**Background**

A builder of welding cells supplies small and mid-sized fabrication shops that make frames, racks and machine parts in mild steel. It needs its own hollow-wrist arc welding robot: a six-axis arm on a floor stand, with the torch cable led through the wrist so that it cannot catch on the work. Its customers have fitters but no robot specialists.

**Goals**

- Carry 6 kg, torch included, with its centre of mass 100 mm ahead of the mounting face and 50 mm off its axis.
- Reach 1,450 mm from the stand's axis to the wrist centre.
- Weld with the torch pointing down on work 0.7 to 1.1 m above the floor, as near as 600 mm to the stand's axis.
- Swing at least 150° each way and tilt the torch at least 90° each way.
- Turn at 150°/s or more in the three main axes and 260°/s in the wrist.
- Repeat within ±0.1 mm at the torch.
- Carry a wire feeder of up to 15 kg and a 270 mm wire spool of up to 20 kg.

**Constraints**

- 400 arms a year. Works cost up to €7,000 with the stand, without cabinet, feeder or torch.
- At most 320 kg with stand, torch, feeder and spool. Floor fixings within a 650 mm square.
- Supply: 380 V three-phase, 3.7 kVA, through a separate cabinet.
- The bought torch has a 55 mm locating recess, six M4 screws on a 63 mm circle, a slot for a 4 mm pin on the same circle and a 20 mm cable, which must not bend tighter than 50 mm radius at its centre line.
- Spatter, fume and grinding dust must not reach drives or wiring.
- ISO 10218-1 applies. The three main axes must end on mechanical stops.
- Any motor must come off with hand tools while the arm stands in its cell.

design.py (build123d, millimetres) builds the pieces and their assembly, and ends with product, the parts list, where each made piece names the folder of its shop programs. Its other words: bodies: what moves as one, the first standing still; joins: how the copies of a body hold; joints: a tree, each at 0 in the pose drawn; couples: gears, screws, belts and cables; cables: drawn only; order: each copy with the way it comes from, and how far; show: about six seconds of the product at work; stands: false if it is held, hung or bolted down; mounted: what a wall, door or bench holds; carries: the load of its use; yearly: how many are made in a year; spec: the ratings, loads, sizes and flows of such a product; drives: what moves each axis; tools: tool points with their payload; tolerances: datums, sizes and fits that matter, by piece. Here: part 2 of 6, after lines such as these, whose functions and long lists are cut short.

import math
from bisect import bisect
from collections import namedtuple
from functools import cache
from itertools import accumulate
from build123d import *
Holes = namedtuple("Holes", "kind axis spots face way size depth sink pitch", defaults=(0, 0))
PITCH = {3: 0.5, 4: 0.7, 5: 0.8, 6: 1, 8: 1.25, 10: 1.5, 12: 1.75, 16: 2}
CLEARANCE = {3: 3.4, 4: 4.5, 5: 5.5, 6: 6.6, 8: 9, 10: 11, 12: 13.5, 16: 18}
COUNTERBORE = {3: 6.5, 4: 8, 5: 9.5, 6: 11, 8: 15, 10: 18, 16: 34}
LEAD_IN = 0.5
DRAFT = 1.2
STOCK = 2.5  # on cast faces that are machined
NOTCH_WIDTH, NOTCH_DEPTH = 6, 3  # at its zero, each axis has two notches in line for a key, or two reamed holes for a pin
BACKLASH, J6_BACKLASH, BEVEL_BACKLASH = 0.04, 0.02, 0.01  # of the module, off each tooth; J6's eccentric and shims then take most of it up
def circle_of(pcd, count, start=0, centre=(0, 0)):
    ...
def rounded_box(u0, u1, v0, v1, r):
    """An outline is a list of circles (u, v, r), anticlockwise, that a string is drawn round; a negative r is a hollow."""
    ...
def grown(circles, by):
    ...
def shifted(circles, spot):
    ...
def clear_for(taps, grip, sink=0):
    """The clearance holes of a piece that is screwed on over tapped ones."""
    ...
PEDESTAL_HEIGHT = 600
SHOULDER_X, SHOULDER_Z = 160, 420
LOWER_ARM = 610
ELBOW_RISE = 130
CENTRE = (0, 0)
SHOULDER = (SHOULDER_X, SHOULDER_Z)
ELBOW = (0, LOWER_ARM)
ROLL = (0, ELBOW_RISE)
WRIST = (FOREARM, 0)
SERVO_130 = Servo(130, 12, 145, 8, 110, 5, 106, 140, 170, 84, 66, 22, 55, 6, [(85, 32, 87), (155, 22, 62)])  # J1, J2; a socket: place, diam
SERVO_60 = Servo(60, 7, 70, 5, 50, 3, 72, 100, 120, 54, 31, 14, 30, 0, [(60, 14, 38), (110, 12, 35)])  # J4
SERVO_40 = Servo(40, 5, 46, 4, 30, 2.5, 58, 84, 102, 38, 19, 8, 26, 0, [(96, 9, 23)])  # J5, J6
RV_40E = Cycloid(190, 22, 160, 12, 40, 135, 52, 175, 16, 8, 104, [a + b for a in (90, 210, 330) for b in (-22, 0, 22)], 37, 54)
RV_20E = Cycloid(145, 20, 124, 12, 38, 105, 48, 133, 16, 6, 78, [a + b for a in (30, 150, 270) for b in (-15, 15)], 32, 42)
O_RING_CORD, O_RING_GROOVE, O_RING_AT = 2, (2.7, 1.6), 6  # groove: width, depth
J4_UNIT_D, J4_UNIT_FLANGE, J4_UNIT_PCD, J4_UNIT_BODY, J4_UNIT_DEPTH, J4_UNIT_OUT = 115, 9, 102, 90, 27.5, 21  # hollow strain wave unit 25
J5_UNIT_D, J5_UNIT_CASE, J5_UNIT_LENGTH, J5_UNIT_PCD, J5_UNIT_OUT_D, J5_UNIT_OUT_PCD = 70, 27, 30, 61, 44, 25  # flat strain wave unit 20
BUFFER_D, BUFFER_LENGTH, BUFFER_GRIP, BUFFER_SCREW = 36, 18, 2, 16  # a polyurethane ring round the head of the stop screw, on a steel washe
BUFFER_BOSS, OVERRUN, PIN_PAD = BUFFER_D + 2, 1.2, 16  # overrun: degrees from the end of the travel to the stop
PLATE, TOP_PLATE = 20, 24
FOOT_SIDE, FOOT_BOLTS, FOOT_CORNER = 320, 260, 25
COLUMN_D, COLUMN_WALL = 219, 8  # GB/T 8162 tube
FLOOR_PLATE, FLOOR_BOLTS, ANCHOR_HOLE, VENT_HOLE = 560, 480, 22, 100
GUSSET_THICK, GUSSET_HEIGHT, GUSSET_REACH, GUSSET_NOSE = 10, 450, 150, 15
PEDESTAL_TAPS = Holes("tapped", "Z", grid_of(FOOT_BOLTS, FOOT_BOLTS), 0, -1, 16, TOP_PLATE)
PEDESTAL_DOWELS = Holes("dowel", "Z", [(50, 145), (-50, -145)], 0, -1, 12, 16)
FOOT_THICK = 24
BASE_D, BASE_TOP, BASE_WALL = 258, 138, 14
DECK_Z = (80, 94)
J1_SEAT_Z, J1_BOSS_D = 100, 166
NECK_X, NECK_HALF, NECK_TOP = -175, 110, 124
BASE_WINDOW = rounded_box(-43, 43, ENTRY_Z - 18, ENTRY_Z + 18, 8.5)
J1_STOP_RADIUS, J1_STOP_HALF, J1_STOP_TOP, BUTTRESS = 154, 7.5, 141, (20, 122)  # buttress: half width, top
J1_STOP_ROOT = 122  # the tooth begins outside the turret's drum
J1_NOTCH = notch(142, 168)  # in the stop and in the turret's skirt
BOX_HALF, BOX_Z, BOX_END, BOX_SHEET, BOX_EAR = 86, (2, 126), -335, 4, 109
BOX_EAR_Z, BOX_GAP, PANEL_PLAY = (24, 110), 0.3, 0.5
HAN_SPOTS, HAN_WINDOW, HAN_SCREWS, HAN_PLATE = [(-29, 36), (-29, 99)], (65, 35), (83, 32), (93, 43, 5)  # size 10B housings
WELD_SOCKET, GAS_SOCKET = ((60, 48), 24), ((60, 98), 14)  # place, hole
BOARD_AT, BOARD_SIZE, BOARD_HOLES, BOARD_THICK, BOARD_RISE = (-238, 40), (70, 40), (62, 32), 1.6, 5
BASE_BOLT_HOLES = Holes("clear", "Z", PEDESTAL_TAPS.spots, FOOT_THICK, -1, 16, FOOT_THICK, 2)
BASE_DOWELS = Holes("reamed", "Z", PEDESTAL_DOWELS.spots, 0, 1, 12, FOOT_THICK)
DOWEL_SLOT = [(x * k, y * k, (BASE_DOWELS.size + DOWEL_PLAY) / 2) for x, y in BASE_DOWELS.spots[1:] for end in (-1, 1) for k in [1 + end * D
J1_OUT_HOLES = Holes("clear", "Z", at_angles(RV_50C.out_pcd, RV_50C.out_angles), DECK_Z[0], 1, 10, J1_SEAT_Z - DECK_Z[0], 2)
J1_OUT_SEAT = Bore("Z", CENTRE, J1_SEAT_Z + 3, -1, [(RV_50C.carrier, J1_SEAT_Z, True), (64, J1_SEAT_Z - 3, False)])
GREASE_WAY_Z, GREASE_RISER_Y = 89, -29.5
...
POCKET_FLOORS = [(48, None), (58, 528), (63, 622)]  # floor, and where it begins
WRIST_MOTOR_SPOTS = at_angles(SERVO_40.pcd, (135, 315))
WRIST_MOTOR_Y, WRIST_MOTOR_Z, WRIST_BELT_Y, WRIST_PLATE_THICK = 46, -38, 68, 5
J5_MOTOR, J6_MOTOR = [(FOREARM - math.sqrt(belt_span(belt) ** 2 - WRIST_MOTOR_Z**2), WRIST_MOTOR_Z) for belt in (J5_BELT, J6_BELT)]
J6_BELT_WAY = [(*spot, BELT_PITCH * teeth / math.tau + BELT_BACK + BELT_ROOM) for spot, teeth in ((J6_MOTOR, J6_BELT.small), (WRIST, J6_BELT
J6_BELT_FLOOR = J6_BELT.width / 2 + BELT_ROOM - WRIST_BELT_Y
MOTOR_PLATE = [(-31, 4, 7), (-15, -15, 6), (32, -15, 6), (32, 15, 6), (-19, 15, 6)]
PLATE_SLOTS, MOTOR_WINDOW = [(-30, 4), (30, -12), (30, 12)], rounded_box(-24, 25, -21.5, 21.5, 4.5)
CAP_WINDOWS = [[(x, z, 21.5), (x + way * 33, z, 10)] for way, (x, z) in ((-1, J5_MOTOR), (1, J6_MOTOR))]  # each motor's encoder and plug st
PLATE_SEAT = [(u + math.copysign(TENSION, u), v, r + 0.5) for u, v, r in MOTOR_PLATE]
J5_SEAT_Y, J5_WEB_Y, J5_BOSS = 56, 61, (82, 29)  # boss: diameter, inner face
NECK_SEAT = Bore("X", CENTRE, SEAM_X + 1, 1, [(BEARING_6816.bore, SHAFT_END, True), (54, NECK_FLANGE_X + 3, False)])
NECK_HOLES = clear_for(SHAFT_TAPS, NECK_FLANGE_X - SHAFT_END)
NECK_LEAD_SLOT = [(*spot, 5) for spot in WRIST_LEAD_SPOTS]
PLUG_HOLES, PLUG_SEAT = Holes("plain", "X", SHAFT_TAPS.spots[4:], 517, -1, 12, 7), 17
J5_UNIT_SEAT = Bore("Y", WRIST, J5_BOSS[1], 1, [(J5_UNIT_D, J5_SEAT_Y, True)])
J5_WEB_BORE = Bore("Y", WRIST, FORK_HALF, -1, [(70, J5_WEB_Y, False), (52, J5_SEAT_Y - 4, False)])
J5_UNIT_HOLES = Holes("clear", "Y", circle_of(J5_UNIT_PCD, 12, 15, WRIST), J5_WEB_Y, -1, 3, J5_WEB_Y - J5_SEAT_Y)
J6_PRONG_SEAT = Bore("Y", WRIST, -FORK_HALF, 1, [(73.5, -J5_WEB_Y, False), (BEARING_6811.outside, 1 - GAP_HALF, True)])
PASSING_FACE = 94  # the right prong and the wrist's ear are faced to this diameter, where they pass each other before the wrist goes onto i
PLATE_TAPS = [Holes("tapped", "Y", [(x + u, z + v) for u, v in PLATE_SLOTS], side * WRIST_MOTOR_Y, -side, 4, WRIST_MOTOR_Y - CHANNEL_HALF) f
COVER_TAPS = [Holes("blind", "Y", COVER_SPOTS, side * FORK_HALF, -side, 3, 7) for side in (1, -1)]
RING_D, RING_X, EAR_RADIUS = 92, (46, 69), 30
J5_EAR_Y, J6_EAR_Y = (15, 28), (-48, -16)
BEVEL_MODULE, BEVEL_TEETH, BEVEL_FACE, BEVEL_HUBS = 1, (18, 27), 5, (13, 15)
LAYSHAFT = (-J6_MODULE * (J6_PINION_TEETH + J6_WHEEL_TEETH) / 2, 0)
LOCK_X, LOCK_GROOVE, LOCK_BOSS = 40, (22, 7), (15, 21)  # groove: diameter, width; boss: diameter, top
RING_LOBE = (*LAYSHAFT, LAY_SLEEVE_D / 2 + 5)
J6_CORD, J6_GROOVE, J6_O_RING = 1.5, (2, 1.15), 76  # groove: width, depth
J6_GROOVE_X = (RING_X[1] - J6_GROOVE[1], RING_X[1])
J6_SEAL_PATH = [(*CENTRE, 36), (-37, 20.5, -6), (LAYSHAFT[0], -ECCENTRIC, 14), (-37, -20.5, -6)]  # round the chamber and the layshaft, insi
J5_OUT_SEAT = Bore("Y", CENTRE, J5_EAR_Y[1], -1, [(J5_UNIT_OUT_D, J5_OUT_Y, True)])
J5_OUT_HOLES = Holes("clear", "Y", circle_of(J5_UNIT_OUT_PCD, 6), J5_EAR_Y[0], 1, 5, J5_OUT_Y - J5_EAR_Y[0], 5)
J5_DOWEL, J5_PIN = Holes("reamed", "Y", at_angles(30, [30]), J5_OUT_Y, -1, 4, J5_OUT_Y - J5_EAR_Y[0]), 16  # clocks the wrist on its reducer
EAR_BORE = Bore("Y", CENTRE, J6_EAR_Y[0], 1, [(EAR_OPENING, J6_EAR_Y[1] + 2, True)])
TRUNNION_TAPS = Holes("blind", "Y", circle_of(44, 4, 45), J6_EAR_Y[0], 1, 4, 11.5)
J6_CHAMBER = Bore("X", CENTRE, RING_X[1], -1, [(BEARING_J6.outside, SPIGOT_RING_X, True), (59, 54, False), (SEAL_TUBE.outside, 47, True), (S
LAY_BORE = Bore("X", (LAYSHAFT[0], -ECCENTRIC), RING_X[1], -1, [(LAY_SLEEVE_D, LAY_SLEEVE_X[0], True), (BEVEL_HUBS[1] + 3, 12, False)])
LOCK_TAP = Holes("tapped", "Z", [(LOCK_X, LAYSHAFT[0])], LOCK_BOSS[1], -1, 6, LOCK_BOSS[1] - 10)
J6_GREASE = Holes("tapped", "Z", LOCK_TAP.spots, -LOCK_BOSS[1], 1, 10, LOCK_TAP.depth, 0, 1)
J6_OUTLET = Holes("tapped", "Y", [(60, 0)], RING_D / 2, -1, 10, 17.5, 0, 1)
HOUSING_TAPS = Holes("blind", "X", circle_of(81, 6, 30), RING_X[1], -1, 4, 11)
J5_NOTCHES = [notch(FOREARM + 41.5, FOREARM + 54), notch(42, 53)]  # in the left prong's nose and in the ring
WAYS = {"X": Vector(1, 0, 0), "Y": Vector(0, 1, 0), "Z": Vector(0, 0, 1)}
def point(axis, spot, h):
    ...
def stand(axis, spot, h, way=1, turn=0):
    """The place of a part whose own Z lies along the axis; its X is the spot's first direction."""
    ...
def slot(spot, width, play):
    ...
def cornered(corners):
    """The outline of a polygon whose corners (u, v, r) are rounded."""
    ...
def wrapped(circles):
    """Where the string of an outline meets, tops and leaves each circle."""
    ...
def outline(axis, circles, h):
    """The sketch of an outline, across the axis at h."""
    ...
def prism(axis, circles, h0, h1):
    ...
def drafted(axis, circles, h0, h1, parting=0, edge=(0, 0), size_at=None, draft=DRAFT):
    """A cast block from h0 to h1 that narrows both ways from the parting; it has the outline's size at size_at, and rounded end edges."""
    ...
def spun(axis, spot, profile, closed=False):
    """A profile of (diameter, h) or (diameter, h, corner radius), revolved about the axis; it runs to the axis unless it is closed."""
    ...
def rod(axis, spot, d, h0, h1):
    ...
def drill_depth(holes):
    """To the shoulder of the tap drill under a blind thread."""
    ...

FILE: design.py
def drilled(*patterns):
    """The cutters of hole patterns: blind or through threads, clearance holes with their counterbores, blind dowel holes and ways, reamed and plain holes."""
    cutters = []
    for holes in patterns:
        d, over = holes.size, -1 if holes.kind in ("blind", "tapped") else -STOCK - 1
        if holes.kind == "blind":
            core = d - (holes.pitch or PITCH[d])
            profile = [(d, over), (d, holes.depth), (core, holes.depth), (core, drill_depth(holes)), (0, drill_depth(holes) + core / 2 * math.tan(math.radians(20)))]
        elif holes.kind in ("dowel", "way"):
            profile = [(d, over), (d, holes.depth), (0, holes.depth + d / 2 * math.tan(math.radians(31 if holes.kind == "way" else 20)))]
        elif holes.kind == "clear" and holes.sink:
            profile = [(COUNTERBORE[d], over), (COUNTERBORE[d], holes.sink), (CLEARANCE[d], holes.sink), (CLEARANCE[d], holes.depth + 0.5)]
        else:
            d = CLEARANCE[d] if holes.kind == "clear" else d
            profile = [(d, -0.5), (d, holes.depth + 0.5)]
        cutter = spun("Z", CENTRE, profile)
        cutters += [stand(holes.axis, spot, holes.face, holes.way) * cutter for spot in holes.spots]
    return cutters


def bored(*bores):
    """The cutters of stepped bores; each seat has a lead-in."""
    cutters = []
    for bore in bores:
        profile, top = [], bore.face
        for d, floor, seat in bore.steps:
            mouth = d + 2 * LEAD_IN * seat
            profile += [(mouth, top - bore.way * (STOCK + 1))] * (not profile) + [(mouth, top)] + [(d, top + bore.way * LEAD_IN)] * seat + [(d, floor)]
            top = floor
        cutters.append(spun(bore.axis, bore.at, profile))
    return cutters


def section(x, y0, y1, z0, z1, n, mid, slope):
    """A full, rounded outline across X at x, whose halves lean in from the height mid by the slope."""
    y, half, edges = (y0 + y1) / 2, (y1 - y0) / 2, []
    for high in (z1 - mid, z0 - mid):
        lean = min(slope * abs(high), 0.6 * half)
        turns = [k * math.pi / 400 for k in range(401)]
        rise = [abs(math.sin(t)) ** (2 / n) if 0 < k < 400 else 0 for k, t in enumerate(turns)]
        fine = [Vector(x, y + (half - lean * r) * math.copysign(abs(math.cos(t)) ** (2 / n), math.cos(t)), mid + high * r) for t, r in zip(turns, rise)]
        run = [0, *accumulate((b - a).length for a, b in zip(fine, fine[1:]))]
        spots = [(bisect(run, s := run[-1] * k / 16) - 1, s) for k in range(1, 16)]
        points = [fine[0], *(fine[i] + (fine[i + 1] - fine[i]) * ((s - run[i]) / (run[i + 1] - run[i])) for i, s in spots), fine[-1]]
        ways = [Vector(0, -lean, way * high).normalized() * (run[-1] / 16) for way in (1, -1)]
        edges.append(Edge.make_spline(points, ways, parameters=list(range(17)), scale=False))
    return Wire(edges)


def barrel(row, depth):
    """Rows that close an end round Z over the depth."""
    x, y0, y1, z0, z1, n, mid = row
    y, out = (y0 + y1) / 2, []
    for f in (0.12, 0.2, 0.3, 0.4, 0.5, 0.6, 0.7, 0.8, 0.87, 0.93, 0.97, 0.99, 1):
        fz = 1 - (1 - f) ** 4 * 0.3
        out.append((x + depth * (1 - math.sqrt(1 - f * f)), y + (y0 - y) * f, y + (y1 - y) * f, mid + (z0 - mid) * fz, mid + (z1 - mid) * fz, n, mid))
    return out


def even(rows, count=40):
    """Rows at even steps, on curves that pass through the given ones and never overshoot them."""
    steps = [math.hypot(b[0] - a[0], max(abs(v - u) for u, v in zip(a[1:5], b[1:5]))) for a, b in zip(rows, rows[1:])]
    rates = [[(v - u) / h for u, v in zip(a, b)] for a, b, h in zip(rows, rows[1:], steps)]
    slopes = [rates[0], *([2 * p * q / (p + q) if p * q > 0 else 0 for p, q in zip(a, b)] for a, b in zip(rates, rates[1:])), rates[-1]]
    out = []
    for i in range(count):
        s, k = i * sum(steps) / (count - 1), 0
        while k < len(steps) - 1 and s > steps[k]:
            s, k = s - steps[k], k + 1
        t, h = s / steps[k], steps[k]
        out.append([(1 + 2 * t) * (1 - t) ** 2 * a + t * (1 - t) ** 2 * h * p + t * t * (3 - 2 * t) * b + t * t * (t - 1) * h * q for a, b, p, q in zip(rows[k], rows[k + 1], slopes[k], slopes[k + 1])])
    return out


def lofted(rows, plane, count=40):
    """A smooth solid along the plane's X through rows (x, y0, y1, z0, z1, fullness, parting), with draft."""
    rows = even(rows, count)
    near = [(rows[max(k - 1, 0)], rows[min(k + 1, len(rows) - 1)]) for k in range(len(rows))]
    steep = [min(math.hypot(1, max(abs(b[1] - a[1]), abs(b[2] - a[2])) / (b[0] - a[0])), 4) for a, b in near]
    return Solid.make_loft([plane * section(*r, math.tan(math.radians(DRAFT)) * s) for r, s in zip(rows, steep)])


def involute(module, teeth, backlash, steps=(0, 0.4, 1)):
    """One flank as (radius, angle from the tooth's middle), from the root to the tip."""
    pitch, pressure = module * teeth / 2, math.radians(20)
    base, root = pitch * math.cos(pressure), pitch - 1.25 * module
    roll = lambda r: math.tan(a := math.acos(min(base / r, 1))) - a
    low = max(base, root)
    radii = [root] * (root < base) + [low + (pitch + module - low) * f for f in steps]
    return [(r, (math.pi * module / 2 - backlash) / (2 * pitch) + roll(pitch) - roll(r)) for r in radii]


def spur_teeth(axis, spot, module, teeth, h0, h1, backlash=BACKLASH):
    """A spur wheel with a tooth along the spot's first direction."""
    flank, edges = involute(module, teeth, backlash * module), []
    at = lambda r, a: point(axis, (spot[0] + r * math.cos(a), spot[1] + r * math.sin(a)), h0)
    for k in range(teeth):
        a, step = math.tau * k / teeth, math.tau / teeth
        up, down = [at(r, a - t) for r, t in flank], [at(r, a + t) for r, t in flank]
        edges += [Edge.make_line(*side[:2]) for side in (up, down) if len(side) > 3] + [Edge.make_three_point_arc(*side[-3:]) for side in (up, down)]
        edges += [Edge.make_three_point_arc(up[-1], at(flank[-1][0], a), down[-1]), Edge.make_three_point_arc(down[0], at(flank[0][0], a + step / 2), at(flank[0][0], a + step - flank[0][1]))]
    return Solid.extrude(Face(Wire(edges)), WAYS[axis] * (h1 - h0))


def bevel_teeth(teeth, mate):
    """The toothed cone of a straight bevel gear along Z, its apex at the origin."""
    cone, reach = math.atan2(teeth, mate), BEVEL_MODULE * math.hypot(teeth, mate) / 2
    virtual = teeth / math.cos(cone)
    flank, corners = involute(BEVEL_MODULE, virtual, BEVEL_BACKLASH * BEVEL_MODULE, (0, 0.25, 0.5, 0.75, 1)), []
    for k in range(teeth):
        for r, t in [(r, -t) for r, t in flank] + flank[::-1]:
            rise, a = r - BEVEL_MODULE * virtual / 2, math.tau * k / teeth + t / math.cos(cone)
            radius = (reach * math.sin(cone) + rise * math.cos(cone)) / (reach * math.cos(cone) - rise * math.sin(cone))
            corners.append(Vector(radius * math.cos(a), radius * math.sin(a), 1))
    heel = reach * math.cos(cone)
    back = heel + 1.25 * BEVEL_MODULE * math.sin(cone)
    fan = Solid.make_loft([Wire.make_polygon([p * h for p in corners]) for h in (heel / 3, back + 1)], ruled=True)
    edge = lambda length, rise: (2 * (length * math.sin(cone) + rise * BEVEL_MODULE * math.cos(cone)), length * math.cos(cone) - rise * BEVEL_MODULE * math.sin(cone))
    return fan & spun("Z", CENTRE, [edge(reach - BEVEL_FACE, -1.4), edge(reach - BEVEL_FACE, 1.5), edge(reach, 1.5), edge(reach, -1.6)])


def fold(axis, corner, ways, thick, h0, h1, outer=None):
    """A right-angled bend in sheet: its outer corner, and the ways in which its legs leave it. Its inside radius is one thickness, unless the outer one is given."""
    outer = outer or 2 * thick
    centre = (corner[0] + outer * ways[0], corner[1] + outer * ways[1])
    (u0, u1), (v0, v1) = sorted((corner[0], centre[0])), sorted((corner[1], centre[1]))
    inside, outside = 2 * (outer - thick), 2 * outer
    return spun(axis, centre, [(inside, h0), (outside, h0), (outside, h1), (inside, h1)], True) & prism(axis, rounded_box(u0, u1, v0, v1, 0), h0, h1)


def block(x, y, z):
    return Solid.make_box(*(abs(b - a) for a, b in (x, y, z)), Plane((min(x), min(y), min(z))))


def hexagon(flats, z0, z1):
    return prism("Z", [(*corner, 0) for corner in circle_of(flats / math.cos(math.pi / 6), 6)], z0, z1)


# ================================================================ castings: a skin with its stock, the room inside it, then the machining
SUBTRACT = Mode.SUBTRACT
LEAN = math.tan(math.radians(DRAFT))


def boss(axis, spot, d, foot, top):
    """A round cast boss that narrows from its foot to d at its top."""
    return spun(axis, spot, [(d + 4 * LEAN * abs(top - foot), foot), (d, top)])


@cache
def base_skin():
    half, trough = FOOT_SIDE / 2, BASE_D - 2 * BASE_WALL
    with BuildPart() as skin:
        add(drafted("Z", rounded_box(NECK_X - STOCK, -60, -NECK_HALF, NECK_HALF, 6), -STOCK, NECK_TOP, -STOCK, size_at=NECK_TOP))
        add(drafted("Z", rounded_box(J1_STOP_ROOT, half - 1, -J1_STOP_HALF, J1_STOP_HALF, 3), 10, J1_STOP_TOP, -STOCK, (0, 1), BASE_TOP))
        add(drafted("Z", cornered([(BASE_D / 2 - 12, -BUTTRESS[0] - 8, 3), (half - 4, -J1_STOP_HALF - 3, 3), (half - 4, J1_STOP_HALF + 3, 3), (BASE_D / 2 - 12, BUTTRESS[0] + 8, 3)]), 10, BUTTRESS[1], -STOCK, (0, 2), BUTTRESS[1]))
        add(spun("Z", CENTRE, [(BASE_D + 24, 10), (BASE_D + 24, FOOT_THICK), (BASE_D + 6, FOOT_THICK, 6), (BASE_D, BASE_TOP, 3), (trough - 10, BASE_TOP)]))
        add(drafted("Z", rounded_box(-half, half, -half, half, FOOT_CORNER), -STOCK, FOOT_THICK, -STOCK, (0, 4), 0))
        add(spun("Z", CENTRE, [(trough, BASE_TOP + 2), (trough - 3, DECK_Z[1], 5), (J1_BOSS_D + 1, DECK_Z[1], 3), (J1_BOSS_D, J1_OUT_SEAT.face), (0, J1_OUT_SEAT.face), (0, BASE_TOP + 2)], True), mode=SUBTRACT)
        add(drafted("Z", rounded_box(-10, 10, -trough / 2 - 4, -J1_BOSS_D / 2 + 4, 3), DECK_Z[1] - 2, GREASE_WAY_Z + 10, -STOCK, (0, 2)))  # over the grease way
    return skin.part


@cache
def base_room():
    rear, side, inside = NECK_X + BASE_WALL, NECK_HALF - BASE_WALL, BASE_D - 2 * BASE_WALL
    with BuildPart() as room:
        add(drafted("Z", rounded_box(rear, -70, -side, side, 5), -STOCK - 1, NECK_TOP - BASE_WALL, -STOCK - 1, (0, 3), DECK_Z[0]))
        add(spun("Z", CENTRE, [(BASE_D - 4, DECK_Z[0] - 1), (BASE_D, NECK_TOP)]), mode=SUBTRACT)
        add(spun("Z", CENTRE, [(inside + 7, -STOCK - 1), (inside + 2, DECK_Z[0], 8), (0, DECK_Z[0])]))
    return room.part


def make_base():
    with BuildPart() as base:
        add(base_skin())
        add(base_room(), mode=SUBTRACT)
        split(bisect_by=Plane.XY, keep=Keep.TOP)
        split(bisect_by=Plane.YZ.offset(NECK_X), keep=Keep.TOP)
        add(prism("X", BASE_WINDOW, NECK_X - 1, NECK_X + BASE_WALL + 1), mode=SUBTRACT)
        add(bored(J1_OUT_SEAT, GUARD_SEAT), mode=SUBTRACT)
        add(prism("Z", J1_NOTCH, J1_STOP_TOP - NOTCH_DEPTH, J1_STOP_TOP), mode=SUBTRACT)
        add(drilled(BASE_BOLT_HOLES, BASE_DOWELS, J1_OUT_HOLES, BASE_DRAINS, BOX_TAPS, ENTRY_TAPS, BASE_EARTH_TAP, J1_OUTLET), mode=SUBTRACT)
        add(prism("Z", DOWEL_SLOT, -1, FOOT_THICK + 1), mode=SUBTRACT)
        for cutter in drilled(*GREASE_WAYS):
            add(cutter, mode=SUBTRACT)
    return base.part


def j2_lug(angle):
    """The tooth that the buffer meets, on a horn that grows out of the tower's rim."""
    sin, cos = math.sin(math.radians(angle)), math.cos(math.radians(angle))
    at = lambda out, aside, r: (SHOULDER_X + out * sin + aside * cos, SHOULDER_Z + out * cos - aside * sin, r)
    tooth = [at(out, 0, STOP_LUG) for out in (RV_40E.flange / 2 + 4 + STOP_LUG, J2_STOP_RADIUS)]
    horn = [at(J2_STOP_RADIUS + 0.5, 0, STOP_LUG + 1), at(STOP_ROOT[0], -STOP_ROOT[1], 6), at(STOP_ROOT[0], STOP_ROOT[1], 6)]
    return drafted("Y", tooth, STOP_LUG_Y[0], -4, edge=(2, 0), size_at=-22) + drafted("Y", horn, TOWER_Y[0] + 3, STOP_LUG_Y[1], edge=(2, 2))


@cache
def turret_hood():
    return drafted("Y", HOOD, HOOD_Y + 2, 0, edge=(3, 0), size_at=HOOD_Y)


@cache
def turret_skin():
    pad = SERVO_130.flange / 2 + 5
    with BuildPart() as table:
        add(prism("Z", TABLE, SKIRT_Z, TABLE_Z + 10))
        add(drafted("Y", rounded_box(-300, 300, 0, TABLE_Z, 5), -170, 170, size_at=160), mode=Mode.INTERSECT)
        fillet(table.edges().filter_by(lambda e: (e @ 0.5).Z > ROOF_Z and abs((e @ 0.5).Y) > 0.01), 5)
    with BuildPart() as tower:
        add(drafted("Y", TOWER, TOWER_Y[0] + 2, TOWER_Y[1], edge=(2, 3)))
        add(drafted("Y", grown(TOWER, -TOWER_RIM), J2_MOTOR_Y - 1, TOWER_Y[1] + 1, 99, (3, 0), J2_MOTOR_Y), mode=SUBTRACT)
        add(boss("Y", SHOULDER, 180, 10, J2_MOTOR_Y + STOCK))
        add(boss("Y", SHOULDER, RV_40E.flange + 2, 0, TOWER_Y[0] - STOCK))
        add(boss("Y", SHOULDER, RV_40E.pilot - 8, TOWER_Y[0] - STOCK - 1, TOWER_Y[0] + 14.5), mode=SUBTRACT)
        add(drafted("Y", LIFTING_LUG, *LIFTING_LUG_Y, edge=(3, 3)))
        add([j2_lug(angle) for angle in J2_STOP_ANGLES])
    with BuildPart() as skin:
        add(turret_hood())
        add(prism("Z", MOTOR_BAY, ROOF_Z, HOOD_TOP + 20), mode=SUBTRACT)
        add(drafted("Y", HOOD_RIM, HOOD_Y - STOCK, HOOD_Y + 4, size_at=HOOD_Y))
        add(drafted("Y", rounded_box(SADDLE_X[0] + 1, SADDLE_X[1] - 1, ROOF_Z, HOOD_TOP + STOCK, 7), -60, SADDLE_Y, edge=(0, 2), size_at=SADDLE_Y))
        add(drafted("Y", rounded_box(J1_MOTOR[0] - pad, J1_MOTOR[0] + pad + 4, ROOF_Z, J1_MOTOR_Z + STOCK, 3), -pad - 4, pad, size_at=pad))
        add(tower.part)
        add(drafted("Y", rounded_box(SADDLE_X[1] - 6, SADDLE_X[1] + 7, 272, HOOD_TOP - 2, 2), 0, TOWER_Y[1] - 1, size_at=TOWER_Y[1]))  # ties the saddle to the tower
        add(drafted("Y", rounded_box(SADDLE_X[1] - 6, SADDLE_X[1] + 3, 251, 258, 3), 0, SADDLE_Y - 1, edge=(0, 2), size_at=SADDLE_Y))  # bead on the saddle's front
        add(table.part)
        add(rod("Z", CENTRE, DRUM_D, J1_CASE_Z - STOCK, SKIRT_Z + 1))
        add(rod("Z", J1_STOP_TAP.spots[0], BUFFER_BOSS, SKIRT_Z - STOCK, SKIRT_Z + 1))
    return skin.part


@cache
def turret_gear_room():
    with BuildPart() as room:
        add(prism("Z", grown(TABLE, -TURRET_WALL), SKIRT_Z - 20, ROOF_Z))
        fillet(room.faces().sort_by(Axis.Z)[-1].edges(), 4)
        add(rod("Z", CENTRE, DRUM_D, J1_CASE_Z - STOCK, ROOF_Z + 1), mode=SUBTRACT)
        add(rod("Z", J1_MOTOR, PINION_ROOM_D + 2 * TURRET_WALL, PINION_ROOM_Z - TURRET_WALL, ROOF_Z + 1), mode=SUBTRACT)
        add(rod("Z", J1_STOP_TAP.spots[0], BUFFER_BOSS, SKIRT_Z - STOCK, ROOF_Z + 1), mode=SUBTRACT)
        add(spun("Z", CENTRE, [(GEAR_ROOM_D, SKIRT_Z - 20), (GEAR_ROOM_D, ROOF_Z, 4), (HUB_D, ROOF_Z, 4), (HUB_D, J1_BEARING_Z - STOCK), (50, J1_BEARING_Z - STOCK), (50, HUB_TOP), (0, HUB_TOP)]))
        add(rod("Z", J1_MOTOR, PINION_ROOM_D, PINION_ROOM_Z, ROOF_Z))
    return room.part


@cache
def turret_cable_room():
    floor, roof = TABLE_Z + 2, HOOD_TOP - TURRET_WALL
    inside = [(u, max(v, floor + 6), 6) for u, v in ((-122, 0), (88, 0), (123, 298), (-59, roof - 6))]
    with BuildPart() as room:
        add(prism("Y", inside, HOOD_Y + 16, 4))
        add(prism("Z", grown(MOTOR_BAY, TURRET_WALL - 1), ROOF_Z, HOOD_TOP), mode=SUBTRACT)
        add(prism("Y", rounded_box(SADDLE_X[0] + 9.5, SADDLE_X[1] - 9.5, floor + 0.5, roof - 1, 6), -20, SADDLE_Y - TURRET_WALL))
        add(prism("Y", HOOD_OPENING, HOOD_Y - 10, HOOD_Y + 20))
        add(rod("Y", SHOULDER, RV_40E.flange + 14, TOWER_Y[0] - 10, 10), mode=SUBTRACT)
        add(rod("Z", CENTRE, HUB_D - 10, ROOF_Z, HUB_TOP), mode=SUBTRACT)
    return room.part


def make_turret():
    with BuildPart() as turret:
        add(turret_skin())
        add([turret_gear_room(), turret_cable_room()], mode=SUBTRACT)
        split(bisect_by=Plane.XY.offset(J1_CASE_Z), keep=Keep.TOP)
        split(bisect_by=Plane.XY.offset(LUG_TOP), keep=Keep.BOTTOM)
        add(rod("Z", CENTRE, HUB_D + 6, J1_BEARING_Z - 5, J1_BEARING_Z), mode=SUBTRACT)
        add(rod("Z", J1_STOP_TAP.spots[0], BUFFER_BOSS + 4, J1_CASE_Z, SKIRT_Z), mode=SUBTRACT)
        add(prism("Z", J1_NOTCH, SKIRT_Z, SKIRT_Z + NOTCH_DEPTH), mode=SUBTRACT)
        add(prism("Z", J1_MOTOR_FACE, J1_MOTOR_Z, HOOD_TOP + 20), mode=SUBTRACT)
        add(prism("Z", SPOOL_FACE, HOOD_TOP, HOOD_TOP + 20), mode=SUBTRACT)
        add(rod("Y", SHOULDER, RV_40E.flange + 5, TOWER_Y[0] - 5, TOWER_Y[0]), mode=SUBTRACT)
        add(rod("Y", SHOULDER, 184, J2_MOTOR_Y, J2_MOTOR_Y + 5), mode=SUBTRACT)
        add(prism("Y", grown(HOOD_RIM, 1.5), HOOD_Y - 5, HOOD_Y), mode=SUBTRACT)
        for cutter in bored(J1_CASE_SEAT, J1_HUB_SEATS, J1_MOTOR_SEAT, J2_CASE_SEAT, J2_MOTOR_SEAT):
            add(cutter, mode=SUBTRACT)
        add(drilled(J1_CASE_TAPS, J1_STOP_TAP, J1_MOTOR_TAPS, J1_GREASE, SPOOL_TAPS, J2_CASE_TAPS, J2_MOTOR_TAPS, J2_OUTLET, HOOD_TAPS, LIFTING_TAP, TOWER_PIN_HOLE, LEAD_HOLE), mode=SUBTRACT)
    return turret.part


ARM_PLANE = Plane((0, 0, 0), (0, 0, 1), (0, 1, 0))


@cache
def arm_skin():
    rows = [(*row, ARM_FULLNESS, ARM_PARTING) for row in ARM_ROWS]
    with BuildPart() as skin:
        add(lofted(barrel(rows[0], SHOULDER_HUB) + rows[1:-1] + barrel(rows[-1], -ELBOW_HUB)[::-1], ARM_PLANE))
        add(Pos(SCOOP_AT) * Rot(SCOOP_TILT, 0, 0) * drafted("Y", ARM_SCOOP, 0, 10, 10, (4, 0), 0, 35), mode=SUBTRACT)
        add(boss("Y", CENTRE, RV_40E.carrier + 11, ARM_PARTING, J2_OUT_SEAT.face + STOCK))
        add(boss("Y", ELBOW, RV_20E.carrier + 12, ARM_PARTING, J3_OUT_SEAT.face + STOCK))
        for hole, d in ARM_BOSSES:
            add(boss("Y", hole.spots[0], d, ARM_PARTING + 10, hole.face + STOCK))
        add([boss("Y", spot, 16, ARM_PARTING, CLIP_Y - STOCK) for spot in CLIP_TAPS.spots])
    return skin.part

@cache
def arm_room():
    rows = [(h, x0 + ARM_WALL + 1, x1 - ARM_WALL - 1, y0 + ARM_WALL, y1 - ARM_WALL - 1, ARM_FULLNESS - 2, (y0 + y1) / 2) for h, x0, x1, y0, y1 in ARM_ROWS[3:-3]]
    first = (64, -56, 38, -107, J2_OUT_HOLES.face - 1, ARM_FULLNESS - 2, -96)
    second = (92, -68, 36, -107, -72, ARM_FULLNESS - 2, -90)
    last = (LOWER_ARM - 52, -50, 26, -98, J3_OUT_HOLES.face - 1, ARM_FULLNESS - 2, -81)
    with BuildPart() as web:
        add(drafted("Y", rounded_box(-SHOULDER_HUB, SHOULDER_HUB, -SHOULDER_HUB, HUB_WEB_TOP, 5), HUB_WEB_Y, ARM_PARTING, edge=(2, 0)))
        add([drafted("Y", pocket, HUB_WEB_Y - 1, J2_OUT_HOLES.face, -150, (0, 2), J2_OUT_HOLES.face) for pocket in HUB_POCKETS], mode=SUBTRACT)
    with BuildPart() as room:
        add(lofted([first, second, *rows, last], ARM_PLANE, 24))
        add([rod("Y", tap.spots[0], 2 * BUFFER_SCREW, tap.face, tap.face - tap.depth) for tap in (J2_STOP_TAP, J3_STOP_TAP)], mode=SUBTRACT)
        add([rod("Y", spot, 16, CLIP_Y, CLIP_Y + 17) for spot in CLIP_TAPS.spots], mode=SUBTRACT)
        add(drafted("Y", SHOULDER_RECESS, -150, J2_OUT_HOLES.face, -150, (0, 4), J2_OUT_HOLES.face))
        add(drafted("Y", ELBOW_RECESS, -150, J3_OUT_HOLES.face, -150, (0, 4), J3_OUT_HOLES.face))
        add(web.part, mode=SUBTRACT)
    return room.part


def make_lower_arm():
    with BuildPart() as arm:
        add(arm_skin())
        add(arm_room(), mode=SUBTRACT)
        add([rod("Y", spot, d, y, y + way * 12) for spot, d, y, way in ARM_FACES], mode=SUBTRACT)
        add(bored(J2_OUT_SEAT, J3_OUT_SEAT), mode=SUBTRACT)
        add(drilled(J2_OUT_HOLES, J3_OUT_HOLES, J2_GREASE, J3_GREASE, J2_STOP_TAP, J3_STOP_TAP, *ARM_PIN_HOLES, CLIP_TAPS, *HARNESS_TAPS), mode=SUBTRACT)
    return arm.part


def j4_lug(hole):
    return drafted("Y", rounded_box(*sorted((hole.face, hole.face + hole.way * hole.depth)), *J4_PIN_LUG[:2], 1.5), -6, 6, edge=(1, 1))


@cache
def elbow_skin():
    (low, high), side = HAUNCH_RISE, J3_LUG_Y - HAUNCH_FILLET / 2
    with BuildPart() as haunch:
        add(drafted("Y", ELBOW_PLATE, side, 0, size_at=-20))
        add(drafted("Y", rounded_box(0, SEAM_X, HAUNCH_Z[0], ELBOW_RISE, 1), side, 0), mode=Mode.INTERSECT)
        add(prism("X", rounded_box(-99, J3_LUG_Y, -99, HAUNCH_Z[1], HAUNCH_FILLET), 0, SEAM_X), mode=SUBTRACT)
        add(spun("Y", CENTRE, [(high + 20, -40), (high + 20, J3_LUG_Y - 0.01), (high, J3_LUG_Y, 6), (low, 0)]), mode=SUBTRACT)
    with BuildPart() as skin:
        add(haunch.part)
        add(drafted("Y", ELBOW_PLATE, -0.5, J3_MOTOR_Y - 2, edge=(0, 3), size_at=20))
        add(drafted("Y", ELBOW_POCKET, ELBOW_POCKET_Y, J3_MOTOR_Y, 99, (2, 0), ELBOW_POCKET_Y), mode=SUBTRACT)
        add(boss("Y", CENTRE, 108, 20, J3_MOTOR_Y + STOCK))
        add(boss("Y", CENTRE, RV_20E.flange, 0, -STOCK))
        add([drafted("Y", lug, J3_LUG_Y, 10, edge=(2, 2), size_at=-10) for lug in J3_STOP_LUGS])
        add(drafted("Y", J3_STOP_ARM, 0, 30, edge=(0, 3)))
        add(drafted("Y", J3_PIN_EAR, 0, J3_PIN_HOLE.depth, edge=(0, 2)))
        add(spun("X", ROLL, [(TUBE_D[0], J4_SEAT_X - STOCK), (TUBE_D[0], 116, 300), (TUBE_D[1], SEAM_X + STOCK)]))
        add(drafted("Y", JUNCTION_SEAT, JUNCTION_Y - STOCK, -30, size_at=JUNCTION_Y))
        add(drafted("Y", rounded_box(90, 118, ELBOW_RISE + 52, ELBOW_RISE + 70, 3), -16, 16, edge=(2, 2)))  # pad for a cable clamp
        add(Pos(0, *ROLL) * j4_lug(J4_PIN_HOLES[0]))
    return skin.part


@cache
def elbow_room():
    return spun("X", ROLL, [(J4_UNIT_BODY - 2 * STOCK, 70), (J4_UNIT_BODY - 2 * STOCK, 97), (106, 97, 4), (102, J4_BEARING_X - 8, 3), (94, J4_BEARING_X - 8), (94, SEAM_X + 10)])


def make_elbow_housing():
    with BuildPart() as elbow:
        add(elbow_skin())
        add(elbow_room(), mode=SUBTRACT)
        split(bisect_by=Plane.YZ.offset(SEAM_X), keep=Keep.BOTTOM)
        add(rod("X", ROLL, TUBE_D[0] + 2, J4_SEAT_X - 10, J4_SEAT_X), mode=SUBTRACT)
        add(rod("Y", CENTRE, RV_20E.flange + 5, -5, 0), mode=SUBTRACT)
        add(rod("Y", CENTRE, 114, J3_MOTOR_Y, J3_MOTOR_Y + 5), mode=SUBTRACT)
        add(prism("Y", JUNCTION_FACE, JUNCTION_Y - 5, JUNCTION_Y), mode=SUBTRACT)
        add(prism("Y", LEAD_WINDOW, JUNCTION_Y, -SHAFT_COLLAR[0] / 2), mode=SUBTRACT)
        add(prism("Z", SHELF_FACE, SHELF_Z, SHELF_Z + 8), mode=SUBTRACT)
        for cutter in bored(J3_CASE_SEAT, J3_MOTOR_SEAT, J4_UNIT_SEAT, J4_NECK_SEAT):
            add(cutter, mode=SUBTRACT)
        add(drilled(J3_CASE_TAPS, J3_MOTOR_TAPS, J3_OUTLET, J4_UNIT_TAPS, SHELF_TAPS, JUNCTION_TAPS, MOTOR_LEAD_HOLE, J3_PIN_HOLE, J4_PIN_HOLES[0]), mode=SUBTRACT)
    return elbow.part


@cache
def fork_skin():
    with BuildPart() as pocket:
        add(drafted("Y", grown(FORK, -FORK_WALL), POCKET_FLOORS[0][0], FORK_HALF + 6, 99, (2, 0), FORK_HALF))
        for floor, start in POCKET_FLOORS[1:]:
            add(drafted("Y", rounded_box(start, 800, -99, 99, 5), 40, floor, size_at=floor), mode=SUBTRACT)
    with BuildPart() as blend:
        add(spun("X", CENTRE, NECK_FLARE))
        add(drafted("Y", FORK_ROOT, -FORK_HALF, FORK_HALF, size_at=FORK_HALF), mode=Mode.INTERSECT)
    with BuildPart() as skin:
        add(drafted("Y", FORK, -FORK_HALF - STOCK, FORK_HALF + STOCK, size_at=FORK_HALF))
        add(spun("X", CENTRE, [(NECK_ROWS[0][0], NECK_ROWS[0][1] - STOCK), *NECK_ROWS]))
        add(blend.part)
        add(drafted("Y", [(376, -20, 5), (500, -20, 5), (500, -9, 5), (392, 20, 6), (376, 20, 6)], -47, 47, edge=(3, 3)))  # rails of the cable channel
        add(j4_lug(J4_PIN_HOLES[1]))
        add([pocket.part, pocket.part.mirror(Plane.XZ)], mode=SUBTRACT)
    return skin.part


@cache
def fork_room():
    crest, (lug_x, socket_x) = (CROTCH_X - CROTCH_RADIUS, CHANNEL_Z - CROTCH_RADIUS), (DUCT_TAPS.face - 16, DUCT_TAPS.face)
    with BuildPart() as channel:
        add(prism("X", rounded_box(-CHANNEL_HALF, CHANNEL_HALF, CHANNEL_Z, 60, CHANNEL_CORNER), MOUTH_X, crest[0]))
        with BuildSketch(Plane.YZ.offset(crest[0])):
            with Locations((0, CHANNEL_Z)):
                RectangleRounded(2 * CHANNEL_HALF, 60 - CHANNEL_Z, CHANNEL_CORNER, align=(Align.CENTER, Align.MIN))
        revolve(axis=Axis(point("Y", crest, 0), WAYS["Y"]), revolution_arc=90)
    with BuildPart() as neck:
        add(spun("X", CENTRE, [(48, 190), (48, NECK_FLANGE_X + 2), (94, NECK_FLANGE_X + 2, 3), (85, 290), (79, MOUTH_X + 0.5)]))
        add(block((socket_x, MOUTH_X + 1), (-50, 50), (CHANNEL_Z - CHANNEL_FLOOR, 50)), mode=SUBTRACT)
        add([prism("X", [(y, z, 5), (1.5 * y, 1.5 * z, 7)], lug_x, socket_x) for y, z in DUCT_TAPS.spots], mode=SUBTRACT)
        add(prism("X", DUCT_SOCKET, socket_x, MOUTH_X))
    with BuildPart() as motors:
        add(prism("Y", MOTOR_ROOM, -CHANNEL_HALF, CHANNEL_HALF))
        add([rod("X", spot, PLUG_SEAT + 10, PLUG_HOLES.face - PLUG_HOLES.depth, CROTCH_X) for spot in PLUG_HOLES.spots], mode=SUBTRACT)
    with BuildPart() as ridge:
        loft([outline("X", cornered([(GAP_HALF + 0.5, low, 0), (GAP_HALF + 0.5, high, 0), (RIDGE_Y, top, 5)]), x) for x, low, top, high in RIDGE_ROWS], ruled=True)
        add(rod("Y", WRIST, RIDGE_RELIEF, 0, FORK_HALF), mode=SUBTRACT)
    with BuildPart() as room:
        add(prism("Z", rounded_box(CROTCH_X, 740, -GAP_HALF, GAP_HALF, 6), -85, 60))
        add([ridge.part, ridge.part.mirror(Plane.XZ)], mode=SUBTRACT)
        add(spun("Y", WRIST, [(J5_BOSS[0], GAP_HALF + 1), (J5_BOSS[0], J5_BOSS[1], 2), (J5_UNIT_D - 2 * STOCK, J5_BOSS[1])]), mode=SUBTRACT)
        add(rod("Y", WRIST, J5_UNIT_D - 2 * STOCK, J5_BOSS[1] - 1, J5_SEAT_Y - STOCK))
        add(boss("Y", WRIST, PASSING_FACE - 3, -GAP_HALF - 1, STOCK - GAP_HALF), mode=SUBTRACT)
        add([channel.part, neck.part, motors.part])
        add([rod("X", spot, PLUG_SEAT, PLUG_HOLES.face, CROTCH_X + 1) for spot in PLUG_HOLES.spots])
    return room.part


def make_forearm():
    with BuildPart() as fork:
        add(fork_skin())
        add(fork_room(), mode=SUBTRACT)
        split(bisect_by=Plane.YZ.offset(SEAM_X + 1), keep=Keep.TOP)
        add(rod("X", CENTRE, 82, NECK_FLANGE_X, NECK_FLANGE_X + 6), mode=SUBTRACT)
        add(prism("X", NECK_LEAD_SLOT, SHAFT_END, NECK_FLANGE_X), mode=SUBTRACT)
        add(prism("Y", J5_NOTCHES[0], GAP_HALF - 1, FORK_HALF + STOCK), mode=SUBTRACT)
        for side, motor, window in ((1, J5_MOTOR, CAP_WINDOWS[1]), (-1, J6_MOTOR, CAP_WINDOWS[0])):
            add(prism("Y", rounded_box(300, 800, -99, 99, 5), side * FORK_HALF, side * 99), mode=SUBTRACT)
            add(prism("Y", shifted(PLATE_SEAT, motor), side * WRIST_MOTOR_Y, side * 99), mode=SUBTRACT)
            add(prism("Y", shifted(MOTOR_WINDOW, motor), side * (CHANNEL_HALF - 1), side * 99), mode=SUBTRACT)
            add(prism("Y", window, side * (CHANNEL_HALF - 1), side * 99), mode=SUBTRACT)
        add(prism("Y", J6_BELT_WAY, J6_BELT_FLOOR, -FORK_HALF), mode=SUBTRACT)
        add(rod("Y", WRIST, PASSING_FACE, -GAP_HALF, STOCK + 1 - GAP_HALF), mode=SUBTRACT)
        for cutter in bored(NECK_SEAT, J5_UNIT_SEAT, J5_WEB_BORE, J6_PRONG_SEAT):
            add(cutter, mode=SUBTRACT)
        add(drilled(NECK_HOLES, J4_PIN_HOLES[1], DUCT_TAPS, PLUG_HOLES, J5_UNIT_HOLES, *PLATE_TAPS, *COVER_TAPS), mode=SUBTRACT)
    return fork.part


@cache
def wrist_skin():
    ears = []
    for y0, y1, end in ((J5_EAR_Y[0], J5_EAR_Y[1] - 1.5, (52, 0, 22)), (J6_EAR_Y[0] + 0.5, J6_EAR_Y[1], (56, 0, 15))):
        with BuildPart() as ear:
            add(prism("Y", [(0, 0, EAR_RADIUS), end], y0 - 5, y1 + 5))
            add(drafted("Z", rounded_box(-50, 99, y0, y1, 2), -40, 40, size_at=EAR_RADIUS), mode=Mode.INTERSECT)
            fillet(ear.edges().filter_by(lambda e: abs((e @ 0).Y - (e @ 1).Y) < 3 and abs((e @ 0.5).Z) > 0.01), 2.5)
        ears.append(ear.part)
    with BuildPart() as pads:
        add(rod("Y", CENTRE, 2 * EAR_RADIUS - 3, J6_EAR_Y[0] - 9, J6_EAR_Y[0] + 6))
        add(rod("Y", CENTRE, 2 * EAR_RADIUS - 6, J5_EAR_Y[1] - 6, J5_EAR_Y[1] + 9))
        add(spun("X", CENTRE, [(0, RING_X[0] - 2.5), (30, RING_X[0] - 1), (RING_D, RING_X[0] + 4, 6), (RING_D, RING_X[1] + 9)]))
        add(prism("X", [(*CENTRE, RING_D / 2 - 1), RING_LOBE], 0, 99) & drafted("Z", rounded_box(RING_X[0] + 8, 99, -60, 0, 1), -50, 50, size_at=40))
        add(drafted("Z", rounded_box(-50, RING_X[1] + STOCK, J6_EAR_Y[0] - STOCK, 60, 1), -50, 50, size_at=40), mode=Mode.INTERSECT)
        add(drafted("Z", rounded_box(-50, 35, J5_EAR_Y[1] + STOCK, 70, 1), -50, 50, size_at=30, draft=-DRAFT), mode=SUBTRACT)
    with BuildPart() as skin:
        add(ears)
        add(pads.part)
        add(drafted("Z", slot((LOCK_X + 5, LAYSHAFT[0]), LOCK_BOSS[0], 5), -LOCK_BOSS[1], LOCK_BOSS[1], size_at=LOCK_BOSS[1]))
    return skin.part


def make_wrist_body():
    with BuildPart() as wrist:
        add(wrist_skin())
        split(bisect_by=Plane.YZ.offset(RING_X[1]), keep=Keep.BOTTOM)
        add(rod("Y", CENTRE, 2 * EAR_RADIUS, J5_EAR_Y[1], J5_EAR_Y[1] + 6), mode=SUBTRACT)
        add(rod("Y", CENTRE, PASSING_FACE, J6_EAR_Y[0] - 6, J6_EAR_Y[0]), mode=SUBTRACT)
        for cutter in bored(J5_OUT_SEAT, EAR_BORE, J6_CHAMBER, LAY_BORE):
            add(cutter, mode=SUBTRACT)
        add(prism("Y", J5_NOTCHES[1], RING_D / 2 - NOTCH_DEPTH, RING_D), mode=SUBTRACT)
        add(prism("X", grown(J6_SEAL_PATH, J6_GROOVE[0] / 2), *J6_GROOVE_X) - prism("X", grown(J6_SEAL_PATH, -J6_GROOVE[0] / 2), *J6_GROOVE_X), mode=SUBTRACT)
        add(drilled(J5_OUT_HOLES, J5_DOWEL, TRUNNION_TAPS, HOUSING_TAPS, LOCK_TAP, J6_GREASE, J6_OUTLET), mode=SUBTRACT)
    return wrist.part


# ================================================================ pedestal, welded
COLUMN_HEIGHT = PEDESTAL_HEIGHT - PLATE - TOP_PLATE
GUSSET = [(GUSSET_NOSE, 0, 0), (GUSSET_REACH, 0, 0), (GUSSET_REACH, GUSSET_NOSE, 0), (GUSSET_NOSE, GUSSET_HEIGHT, 0), (0, GUSSET_HEIGHT, 0), (0, GUSSET_NOSE, 0)]


def make_floor_plate():
    with BuildPart() as plate:
        with BuildSketch():
            RectangleRounded(FLOOR_PLATE, FLOOR_PLATE, FOOT_CORNER)
            Circle(VENT_HOLE / 2, mode=SUBTRACT)
            with GridLocations(FLOOR_BOLTS, FLOOR_BOLTS, 2, 2):
                Circle(ANCHOR_HOLE / 2, mode=SUBTRACT)
        extrude(amount=PLATE)
    return plate.part


def make_column():
    with BuildPart() as column:
        with BuildSketch():
            Circle(COLUMN_D / 2)
            Circle(COLUMN_D / 2 - COLUMN_WALL, mode=SUBTRACT)
        extrude(amount=COLUMN_HEIGHT)
    return column.part


def make_gusset():
    with BuildPart() as gusset:
        extrude(outline("Z", GUSSET, 0), GUSSET_THICK, (0, 0, 1))
    return gusset.part


def make_top_plate():
    with BuildPart() as plate:
        with BuildSketch():
            RectangleRounded(FOOT_SIDE, FOOT_SIDE, FOOT_CORNER)
            Circle(VENT_HOLE / 2, mode=SUBTRACT)
        extrude(amount=-TOP_PLATE)
        add(drilled(PEDESTAL_TAPS, PEDESTAL_DOWELS), mode=SUBTRACT)
    return plate.part


# ================================================================ sheet metal
BOX_FOLD = 2 * BOX_SHEET
TRAY_HALF = BOX_HALF - BOX_SHEET
BOX_HOLES = clear_for(BOX_TAPS, BOX_SHEET)
TRAY_HOLES = [clear_for(taps, BOX_SHEET) for taps in TRAY_TAPS]
SPOOL_FOOT_HOLES = clear_for(SPOOL_TAPS, SPOOL_SHEET)
SHELF_HOLES = clear_for(SHELF_TAPS, BRACKET_SHEET)
HOOD_HOLES = clear_for(HOOD_TAPS, COVER_THICK)
CASE_COVER_HOLES = clear_for(CASE_COVER_TAPS, COVER_THICK)
BELT_LID_HOLES = clear_for(BELT_LID_TAPS, COVER_THICK)
COVER_HOLES = [clear_for(taps, COVER_THICK) for taps in COVER_TAPS]
SPOOL_LEG = [(SPOOL_FOOT[0], HOOD_TOP + SPOOL_FOLD, 0), (SPOOL_FOOT[1], HOOD_TOP + SPOOL_FOLD, 0), *SPOOL_ARM]
TRAY_FLOOR, TRAY_WALL, TRAY_ROOT, TRAY_TOP = TRAY_HALF - BOX_FOLD, TRAY_HALF - BOX_GAP, BOX_Z[0] + BOX_FOLD, BOX_Z[1] - BOX_SHEET - BOX_GAP
TRAY_PANEL = [(TRAY_FLOOR, TRAY_ROOT, 0), (TRAY_WALL, TRAY_ROOT + BOX_SHEET, 0), (TRAY_WALL, TRAY_TOP, 4), (-TRAY_WALL, TRAY_TOP, 4), (-TRAY_WALL, TRAY_ROOT + BOX_SHEET, 0), (-TRAY_FLOOR, TRAY_ROOT, 0)]
TRAY_FRONT, TRAY_REAR, TRAY_SIDE_TOP = NECK_X - BOX_FOLD, -318, BOX_Z[0] + 22  # the sides are low at the rear, for the hands
TRAY_SIDE = [(TRAY_FRONT, BOX_EAR_Z[1]), (TRAY_FRONT - 16, BOX_EAR_Z[1]), (-250, TRAY_SIDE_TOP), (TRAY_REAR, TRAY_SIDE_TOP)]
HAN_CUT_OUTS = [shifted(rounded_box(-HAN_WINDOW[0] / 2, HAN_WINDOW[0] / 2, -HAN_WINDOW[1] / 2, HAN_WINDOW[1] / 2, 2), spot) for spot in HAN_SPOTS]


def make_box_hood():
    bottom, top = BOX_Z
    with BuildPart() as hood:
        add(block((BOX_END, NECK_X - BOX_GAP), (BOX_FOLD - BOX_HALF, BOX_HALF - BOX_FOLD), (top - BOX_SHEET, top)))
        for side in (1, -1):
            add(fold("X", (side * BOX_HALF, top), (-side, -1), BOX_SHEET, BOX_END, TRAY_FRONT - BOX_GAP))
            add(block((BOX_END, TRAY_FRONT - BOX_GAP), (side * TRAY_HALF, side * BOX_HALF), (bottom, top - BOX_FOLD)))
        add(drilled(*TRAY_HOLES), mode=SUBTRACT)
    return hood.part


def make_box_tray():
    bottom, floor = BOX_Z[0], TRAY_FLOOR
    with BuildPart() as tray:
        add(block((BOX_END + BOX_FOLD, NECK_X - BOX_GAP), (-floor, floor), (bottom, bottom + BOX_SHEET)))
        add(fold("Y", (BOX_END, bottom), (1, 1), BOX_SHEET, -floor, floor))
        add(prism("X", cornered(TRAY_PANEL), BOX_END, BOX_END + BOX_SHEET))
        for side in (1, -1):
            inside = side * (TRAY_HALF - BOX_SHEET)
            add(fold("X", (side * TRAY_HALF, bottom), (-side, 1), BOX_SHEET, TRAY_REAR, TRAY_FRONT))
            add(prism("Y", [(x, z, 0) for x, z in [(TRAY_REAR, TRAY_ROOT), (TRAY_FRONT, TRAY_ROOT), *TRAY_SIDE]], inside, side * TRAY_HALF))
            add(fold("Z", (NECK_X, inside), (-1, side), BOX_SHEET, *BOX_EAR_Z))
            add(block((NECK_X - BOX_SHEET, NECK_X), (inside + side * BOX_FOLD, side * BOX_EAR), BOX_EAR_Z))
        add([prism("X", cut_out, BOX_END - 1, BOX_END + BOX_FOLD) for cut_out in HAN_CUT_OUTS], mode=SUBTRACT)
        add([rod("X", spot, d + PANEL_PLAY, BOX_END - 1, BOX_END + BOX_FOLD) for spot, d in (WELD_SOCKET, GAS_SOCKET)], mode=SUBTRACT)
        add(drilled(BOX_HOLES, *TRAY_TAPS, HAN_TAPS, BOARD_TAPS, BATTERY_TAPS, EARTH_TAP), mode=SUBTRACT)
    return tray.part


def make_battery_board():
    with BuildPart() as board:
        with BuildSketch():
            Rectangle(*BOARD_SIZE)
            with GridLocations(*BOARD_HOLES, 2, 2):
                Circle(1.6, mode=SUBTRACT)
        extrude(amount=BOARD_THICK)
    return board.part


def make_hood_cover():
    with BuildPart() as cover:
        add(prism("Y", HOOD_RIM, HOOD_Y - COVER_THICK, HOOD_Y))
        add(rod("Y", HOOD_CABLE, HOOD_CABLE_HOLE, HOOD_Y - COVER_THICK, HOOD_Y), mode=SUBTRACT)
        add(drilled(HOOD_HOLES, HOOD_CLIP_HOLES), mode=SUBTRACT)
    return cover.part


def make_spool_bracket():
    x0, x1, end = SPOOL_FOOT
    root = SPOOL_Y + SPOOL_FOLD
    with BuildPart() as bracket:
        add(prism("Z", cornered([(x0, root, 0), (x1, root, 0), (x1, end, 6), (x0, end, 6)]), HOOD_TOP, HOOD_TOP + SPOOL_SHEET))
        add(fold("X", (SPOOL_Y, HOOD_TOP), (1, 1), SPOOL_SHEET, x0, x1, SPOOL_FOLD))
        add(prism("Y", cornered(SPOOL_LEG), SPOOL_Y, SPOOL_Y + SPOOL_SHEET))
        add(fold("Z", (GUIDE_X, SPOOL_Y), (1, 1), SPOOL_SHEET, GUIDE_Z - GUIDE_HALF, GUIDE_Z + GUIDE_HALF, SPOOL_FOLD))
        add(prism("X", cornered([(root, GUIDE_Z - GUIDE_HALF, 0), *GUIDE_TAB, (root, GUIDE_Z + GUIDE_HALF, 0)]), GUIDE_X, GUIDE_X + SPOOL_SHEET))
        add(drilled(SPOOL_FOOT_HOLES, SPOOL_HOLES, GUIDE_HOLE), mode=SUBTRACT)
    return bracket.part

def make_feeder_bracket():
    root, rise = GUARD_Y - 2 * BRACKET_SHEET, SHELF_Z + 2 * BRACKET_SHEET
    with BuildPart() as bracket:
        add(prism("Z", cornered([*BRACKET_FRONT, (GUARD_X[1], root, 0), (GUARD_X[0], root, 0), *BRACKET_REAR]), SHELF_Z, SHELF_Z + BRACKET_SHEET))
        add(fold("X", (GUARD_Y, SHELF_Z), (-1, 1), BRACKET_SHEET, *GUARD_X))
        add(prism("Y", cornered([(GUARD_X[0], rise, 0), (GUARD_X[1], rise, 0), *GUARD]), GUARD_Y - BRACKET_SHEET, GUARD_Y))  # guards the J4 motor's plugs
        add(drilled(SHELF_HOLES, FEEDER_HOLES), mode=SUBTRACT)
    return bracket.part


def make_feeder_insulator():
    with BuildPart() as plate:
        add(prism("Z", INSULATOR, INSULATOR_HOLES.face, INSULATOR_HOLES.face + INSULATOR_THICK))
        add(drilled(INSULATOR_HOLES), mode=SUBTRACT)
    return plate.part


def across_case(y):
    """The corners where the belt case's outline is cut across at y, the lower first."""
    barrel, low, high = wrapped(CASE)
    return [(y, a[1] + (b[1] - a[1]) * (y - a[0]) / (b[0] - a[0]), 0) for a, b in ((barrel[2], low[0]), (barrel[0], high[2]))]


CASE_COVER = [CASE_BARREL, *across_case(LID_Y)]
BELT_LID = [*CASE[1:], *across_case(LID_Y + LID_GAP)[::-1]]


def make_case_cover():
    with BuildPart() as cover:
        add(prism("X", CASE_COVER, CASE_X[0] - COVER_THICK, CASE_X[0]))
        add(rod("X", ROLL, LINER_HOLE, CASE_X[0] - COVER_THICK, CASE_X[0]), mode=SUBTRACT)
        add(drilled(CASE_COVER_HOLES, LINER_TAPS), mode=SUBTRACT)
    return cover.part


def make_belt_lid():
    with BuildPart() as lid:
        add(prism("X", BELT_LID, CASE_X[0] - COVER_THICK, CASE_X[0]))
        add(drilled(BELT_LID_HOLES), mode=SUBTRACT)
    return lid.part


def make_fork_cover():
    with BuildPart() as cover:
        add(prism("Y", FORK, FORK_HALF, FORK_HALF + COVER_THICK))
        add(drilled(COVER_HOLES[0]), mode=SUBTRACT)
    return cover.part


J4_PLATE = shifted(rounded_box(-30, 30, -30.5, 30.5, 6.5), J4_MOTOR)
MOTOR_PLATE_TAPS = Holes("tapped", "Z", WRIST_MOTOR_SPOTS, WRIST_PLATE_THICK, -1, 4, WRIST_PLATE_THICK)


def make_j4_nut_plate():
    with BuildPart() as plate:
        add(prism("X", J4_PLATE, CASE_FLOOR_X - J4_PLATE_THICK, CASE_FLOOR_X))
        add(rod("X", J4_MOTOR, J4_PLATE_HOLE, CASE_FLOOR_X - J4_PLATE_THICK, CASE_FLOOR_X), mode=SUBTRACT)
        add(drilled(J4_MOTOR_TAPS), mode=SUBTRACT)
    return plate.part


def make_motor_plate():
    with BuildPart() as plate:
        add(prism("Z", MOTOR_PLATE, 0, WRIST_PLATE_THICK))
        Hole(SERVO_40.pilot / 2)
        with BuildSketch():
            with Locations(PLATE_SLOTS):
                SlotCenterToCenter(2 * TENSION, CLEARANCE[4])
        extrude(amount=WRIST_PLATE_THICK, mode=SUBTRACT)
        add(drilled(MOTOR_PLATE_TAPS), mode=SUBTRACT)
    return plate.part


DUCT_MOUTH, DUCT_PLATE_X = (0, DUCT_RISE), DUCT_X[3] - DUCT_PLATE
DUCT_HOLES = clear_for(DUCT_TAPS, DUCT_X[3] - DUCT_TAPS.face)
DUCT_SEAL = grown(DUCT_SOCKET, DUCT_SQUEEZE)
DUCT_SEAL_HOLES = [(DUCT_MOUTH, DUCT_BORES[1] + 2 * DUCT_WALL), *[(spot, DUCT_POST) for spot in DUCT_TAPS.spots]]


def make_duct_seal():
    with BuildPart() as foam:
        add(prism("X", DUCT_SEAL, DUCT_PLATE_X - DUCT_FOAM, DUCT_PLATE_X))
        add([rod("X", spot, d, DUCT_PLATE_X - DUCT_FOAM, DUCT_PLATE_X) for spot, d in DUCT_SEAL_HOLES], mode=SUBTRACT)
    return foam.part


# ================================================================ printed pieces
def duct_cone(wall):
    return Solid.make_loft([Wire.make_circle(bore / 2 + wall, Plane(stand("X", spot, x))) for bore, spot, x in zip(DUCT_BORES, (CENTRE, DUCT_MOUTH), DUCT_X[1:])], ruled=True)


def make_cable_duct():
    (start, cone, throat, end), (small, large), (width, depth) = DUCT_X, DUCT_BORES, O_RING_GROOVE
    spigot, root = SHAFT_BORE - DUCT_PLAY, SHAFT_BORE - 2 * depth
    groove = [(d, DUCT_RING_X + side * width / 2) for d, side in ((spigot, -1), (root, -1), (root, 1), (spigot, 1))]
    with BuildPart() as duct:
        add(spun("X", CENTRE, [(spigot - 2, start), (spigot, start + 1), *groove, (spigot, SHAFT_END + 2), (small + 2 * DUCT_WALL, cone)]))
        add(duct_cone(DUCT_WALL))
        add(rod("X", DUCT_MOUTH, large + 2 * DUCT_WALL, throat, end))
        add(prism("X", grown(DUCT_SOCKET, -DUCT_GAP), DUCT_PLATE_X, end))
        add([rod("X", spot, DUCT_POST, DUCT_TAPS.face, end) for spot in DUCT_TAPS.spots])
        add(spun("X", CENTRE, [(small + 3, start), (small, start + 4, 6), (small, cone)]), mode=SUBTRACT)
        add(duct_cone(0), mode=SUBTRACT)
        add(spun("X", DUCT_MOUTH, [(large, throat), (large, end, DUCT_PLATE), (large + 10, end), (large + 10, end + 1)]), mode=SUBTRACT)
        add(drilled(DUCT_HOLES), mode=SUBTRACT)
    return duct.part


def make_lead_drum():
    inside, (start, end) = SHAFT_D + COIL_DRUM_PLAY, COIL_DRUM_X
    with BuildPart() as shell:
        add(spun("X", CENTRE, [(inside, start), (inside + 2 * COIL_DRUM_WALL, start, 1), (inside + 2 * COIL_DRUM_WALL, end, 1), (inside, end)], True))
        split(bisect_by=Plane.XY.offset(COIL_DRUM_PLAY), keep=Keep.TOP)
    return shell.part


# ================================================================ milled and turned pieces
J4_PILOT_SLOT = slot(J4_MOTOR, SERVO_60.pilot + 0.2, TENSION)
J4_SCREW_SLOTS = [slot(spot, CLEARANCE[5], TENSION) for spot in J4_MOTOR_TAPS.spots]
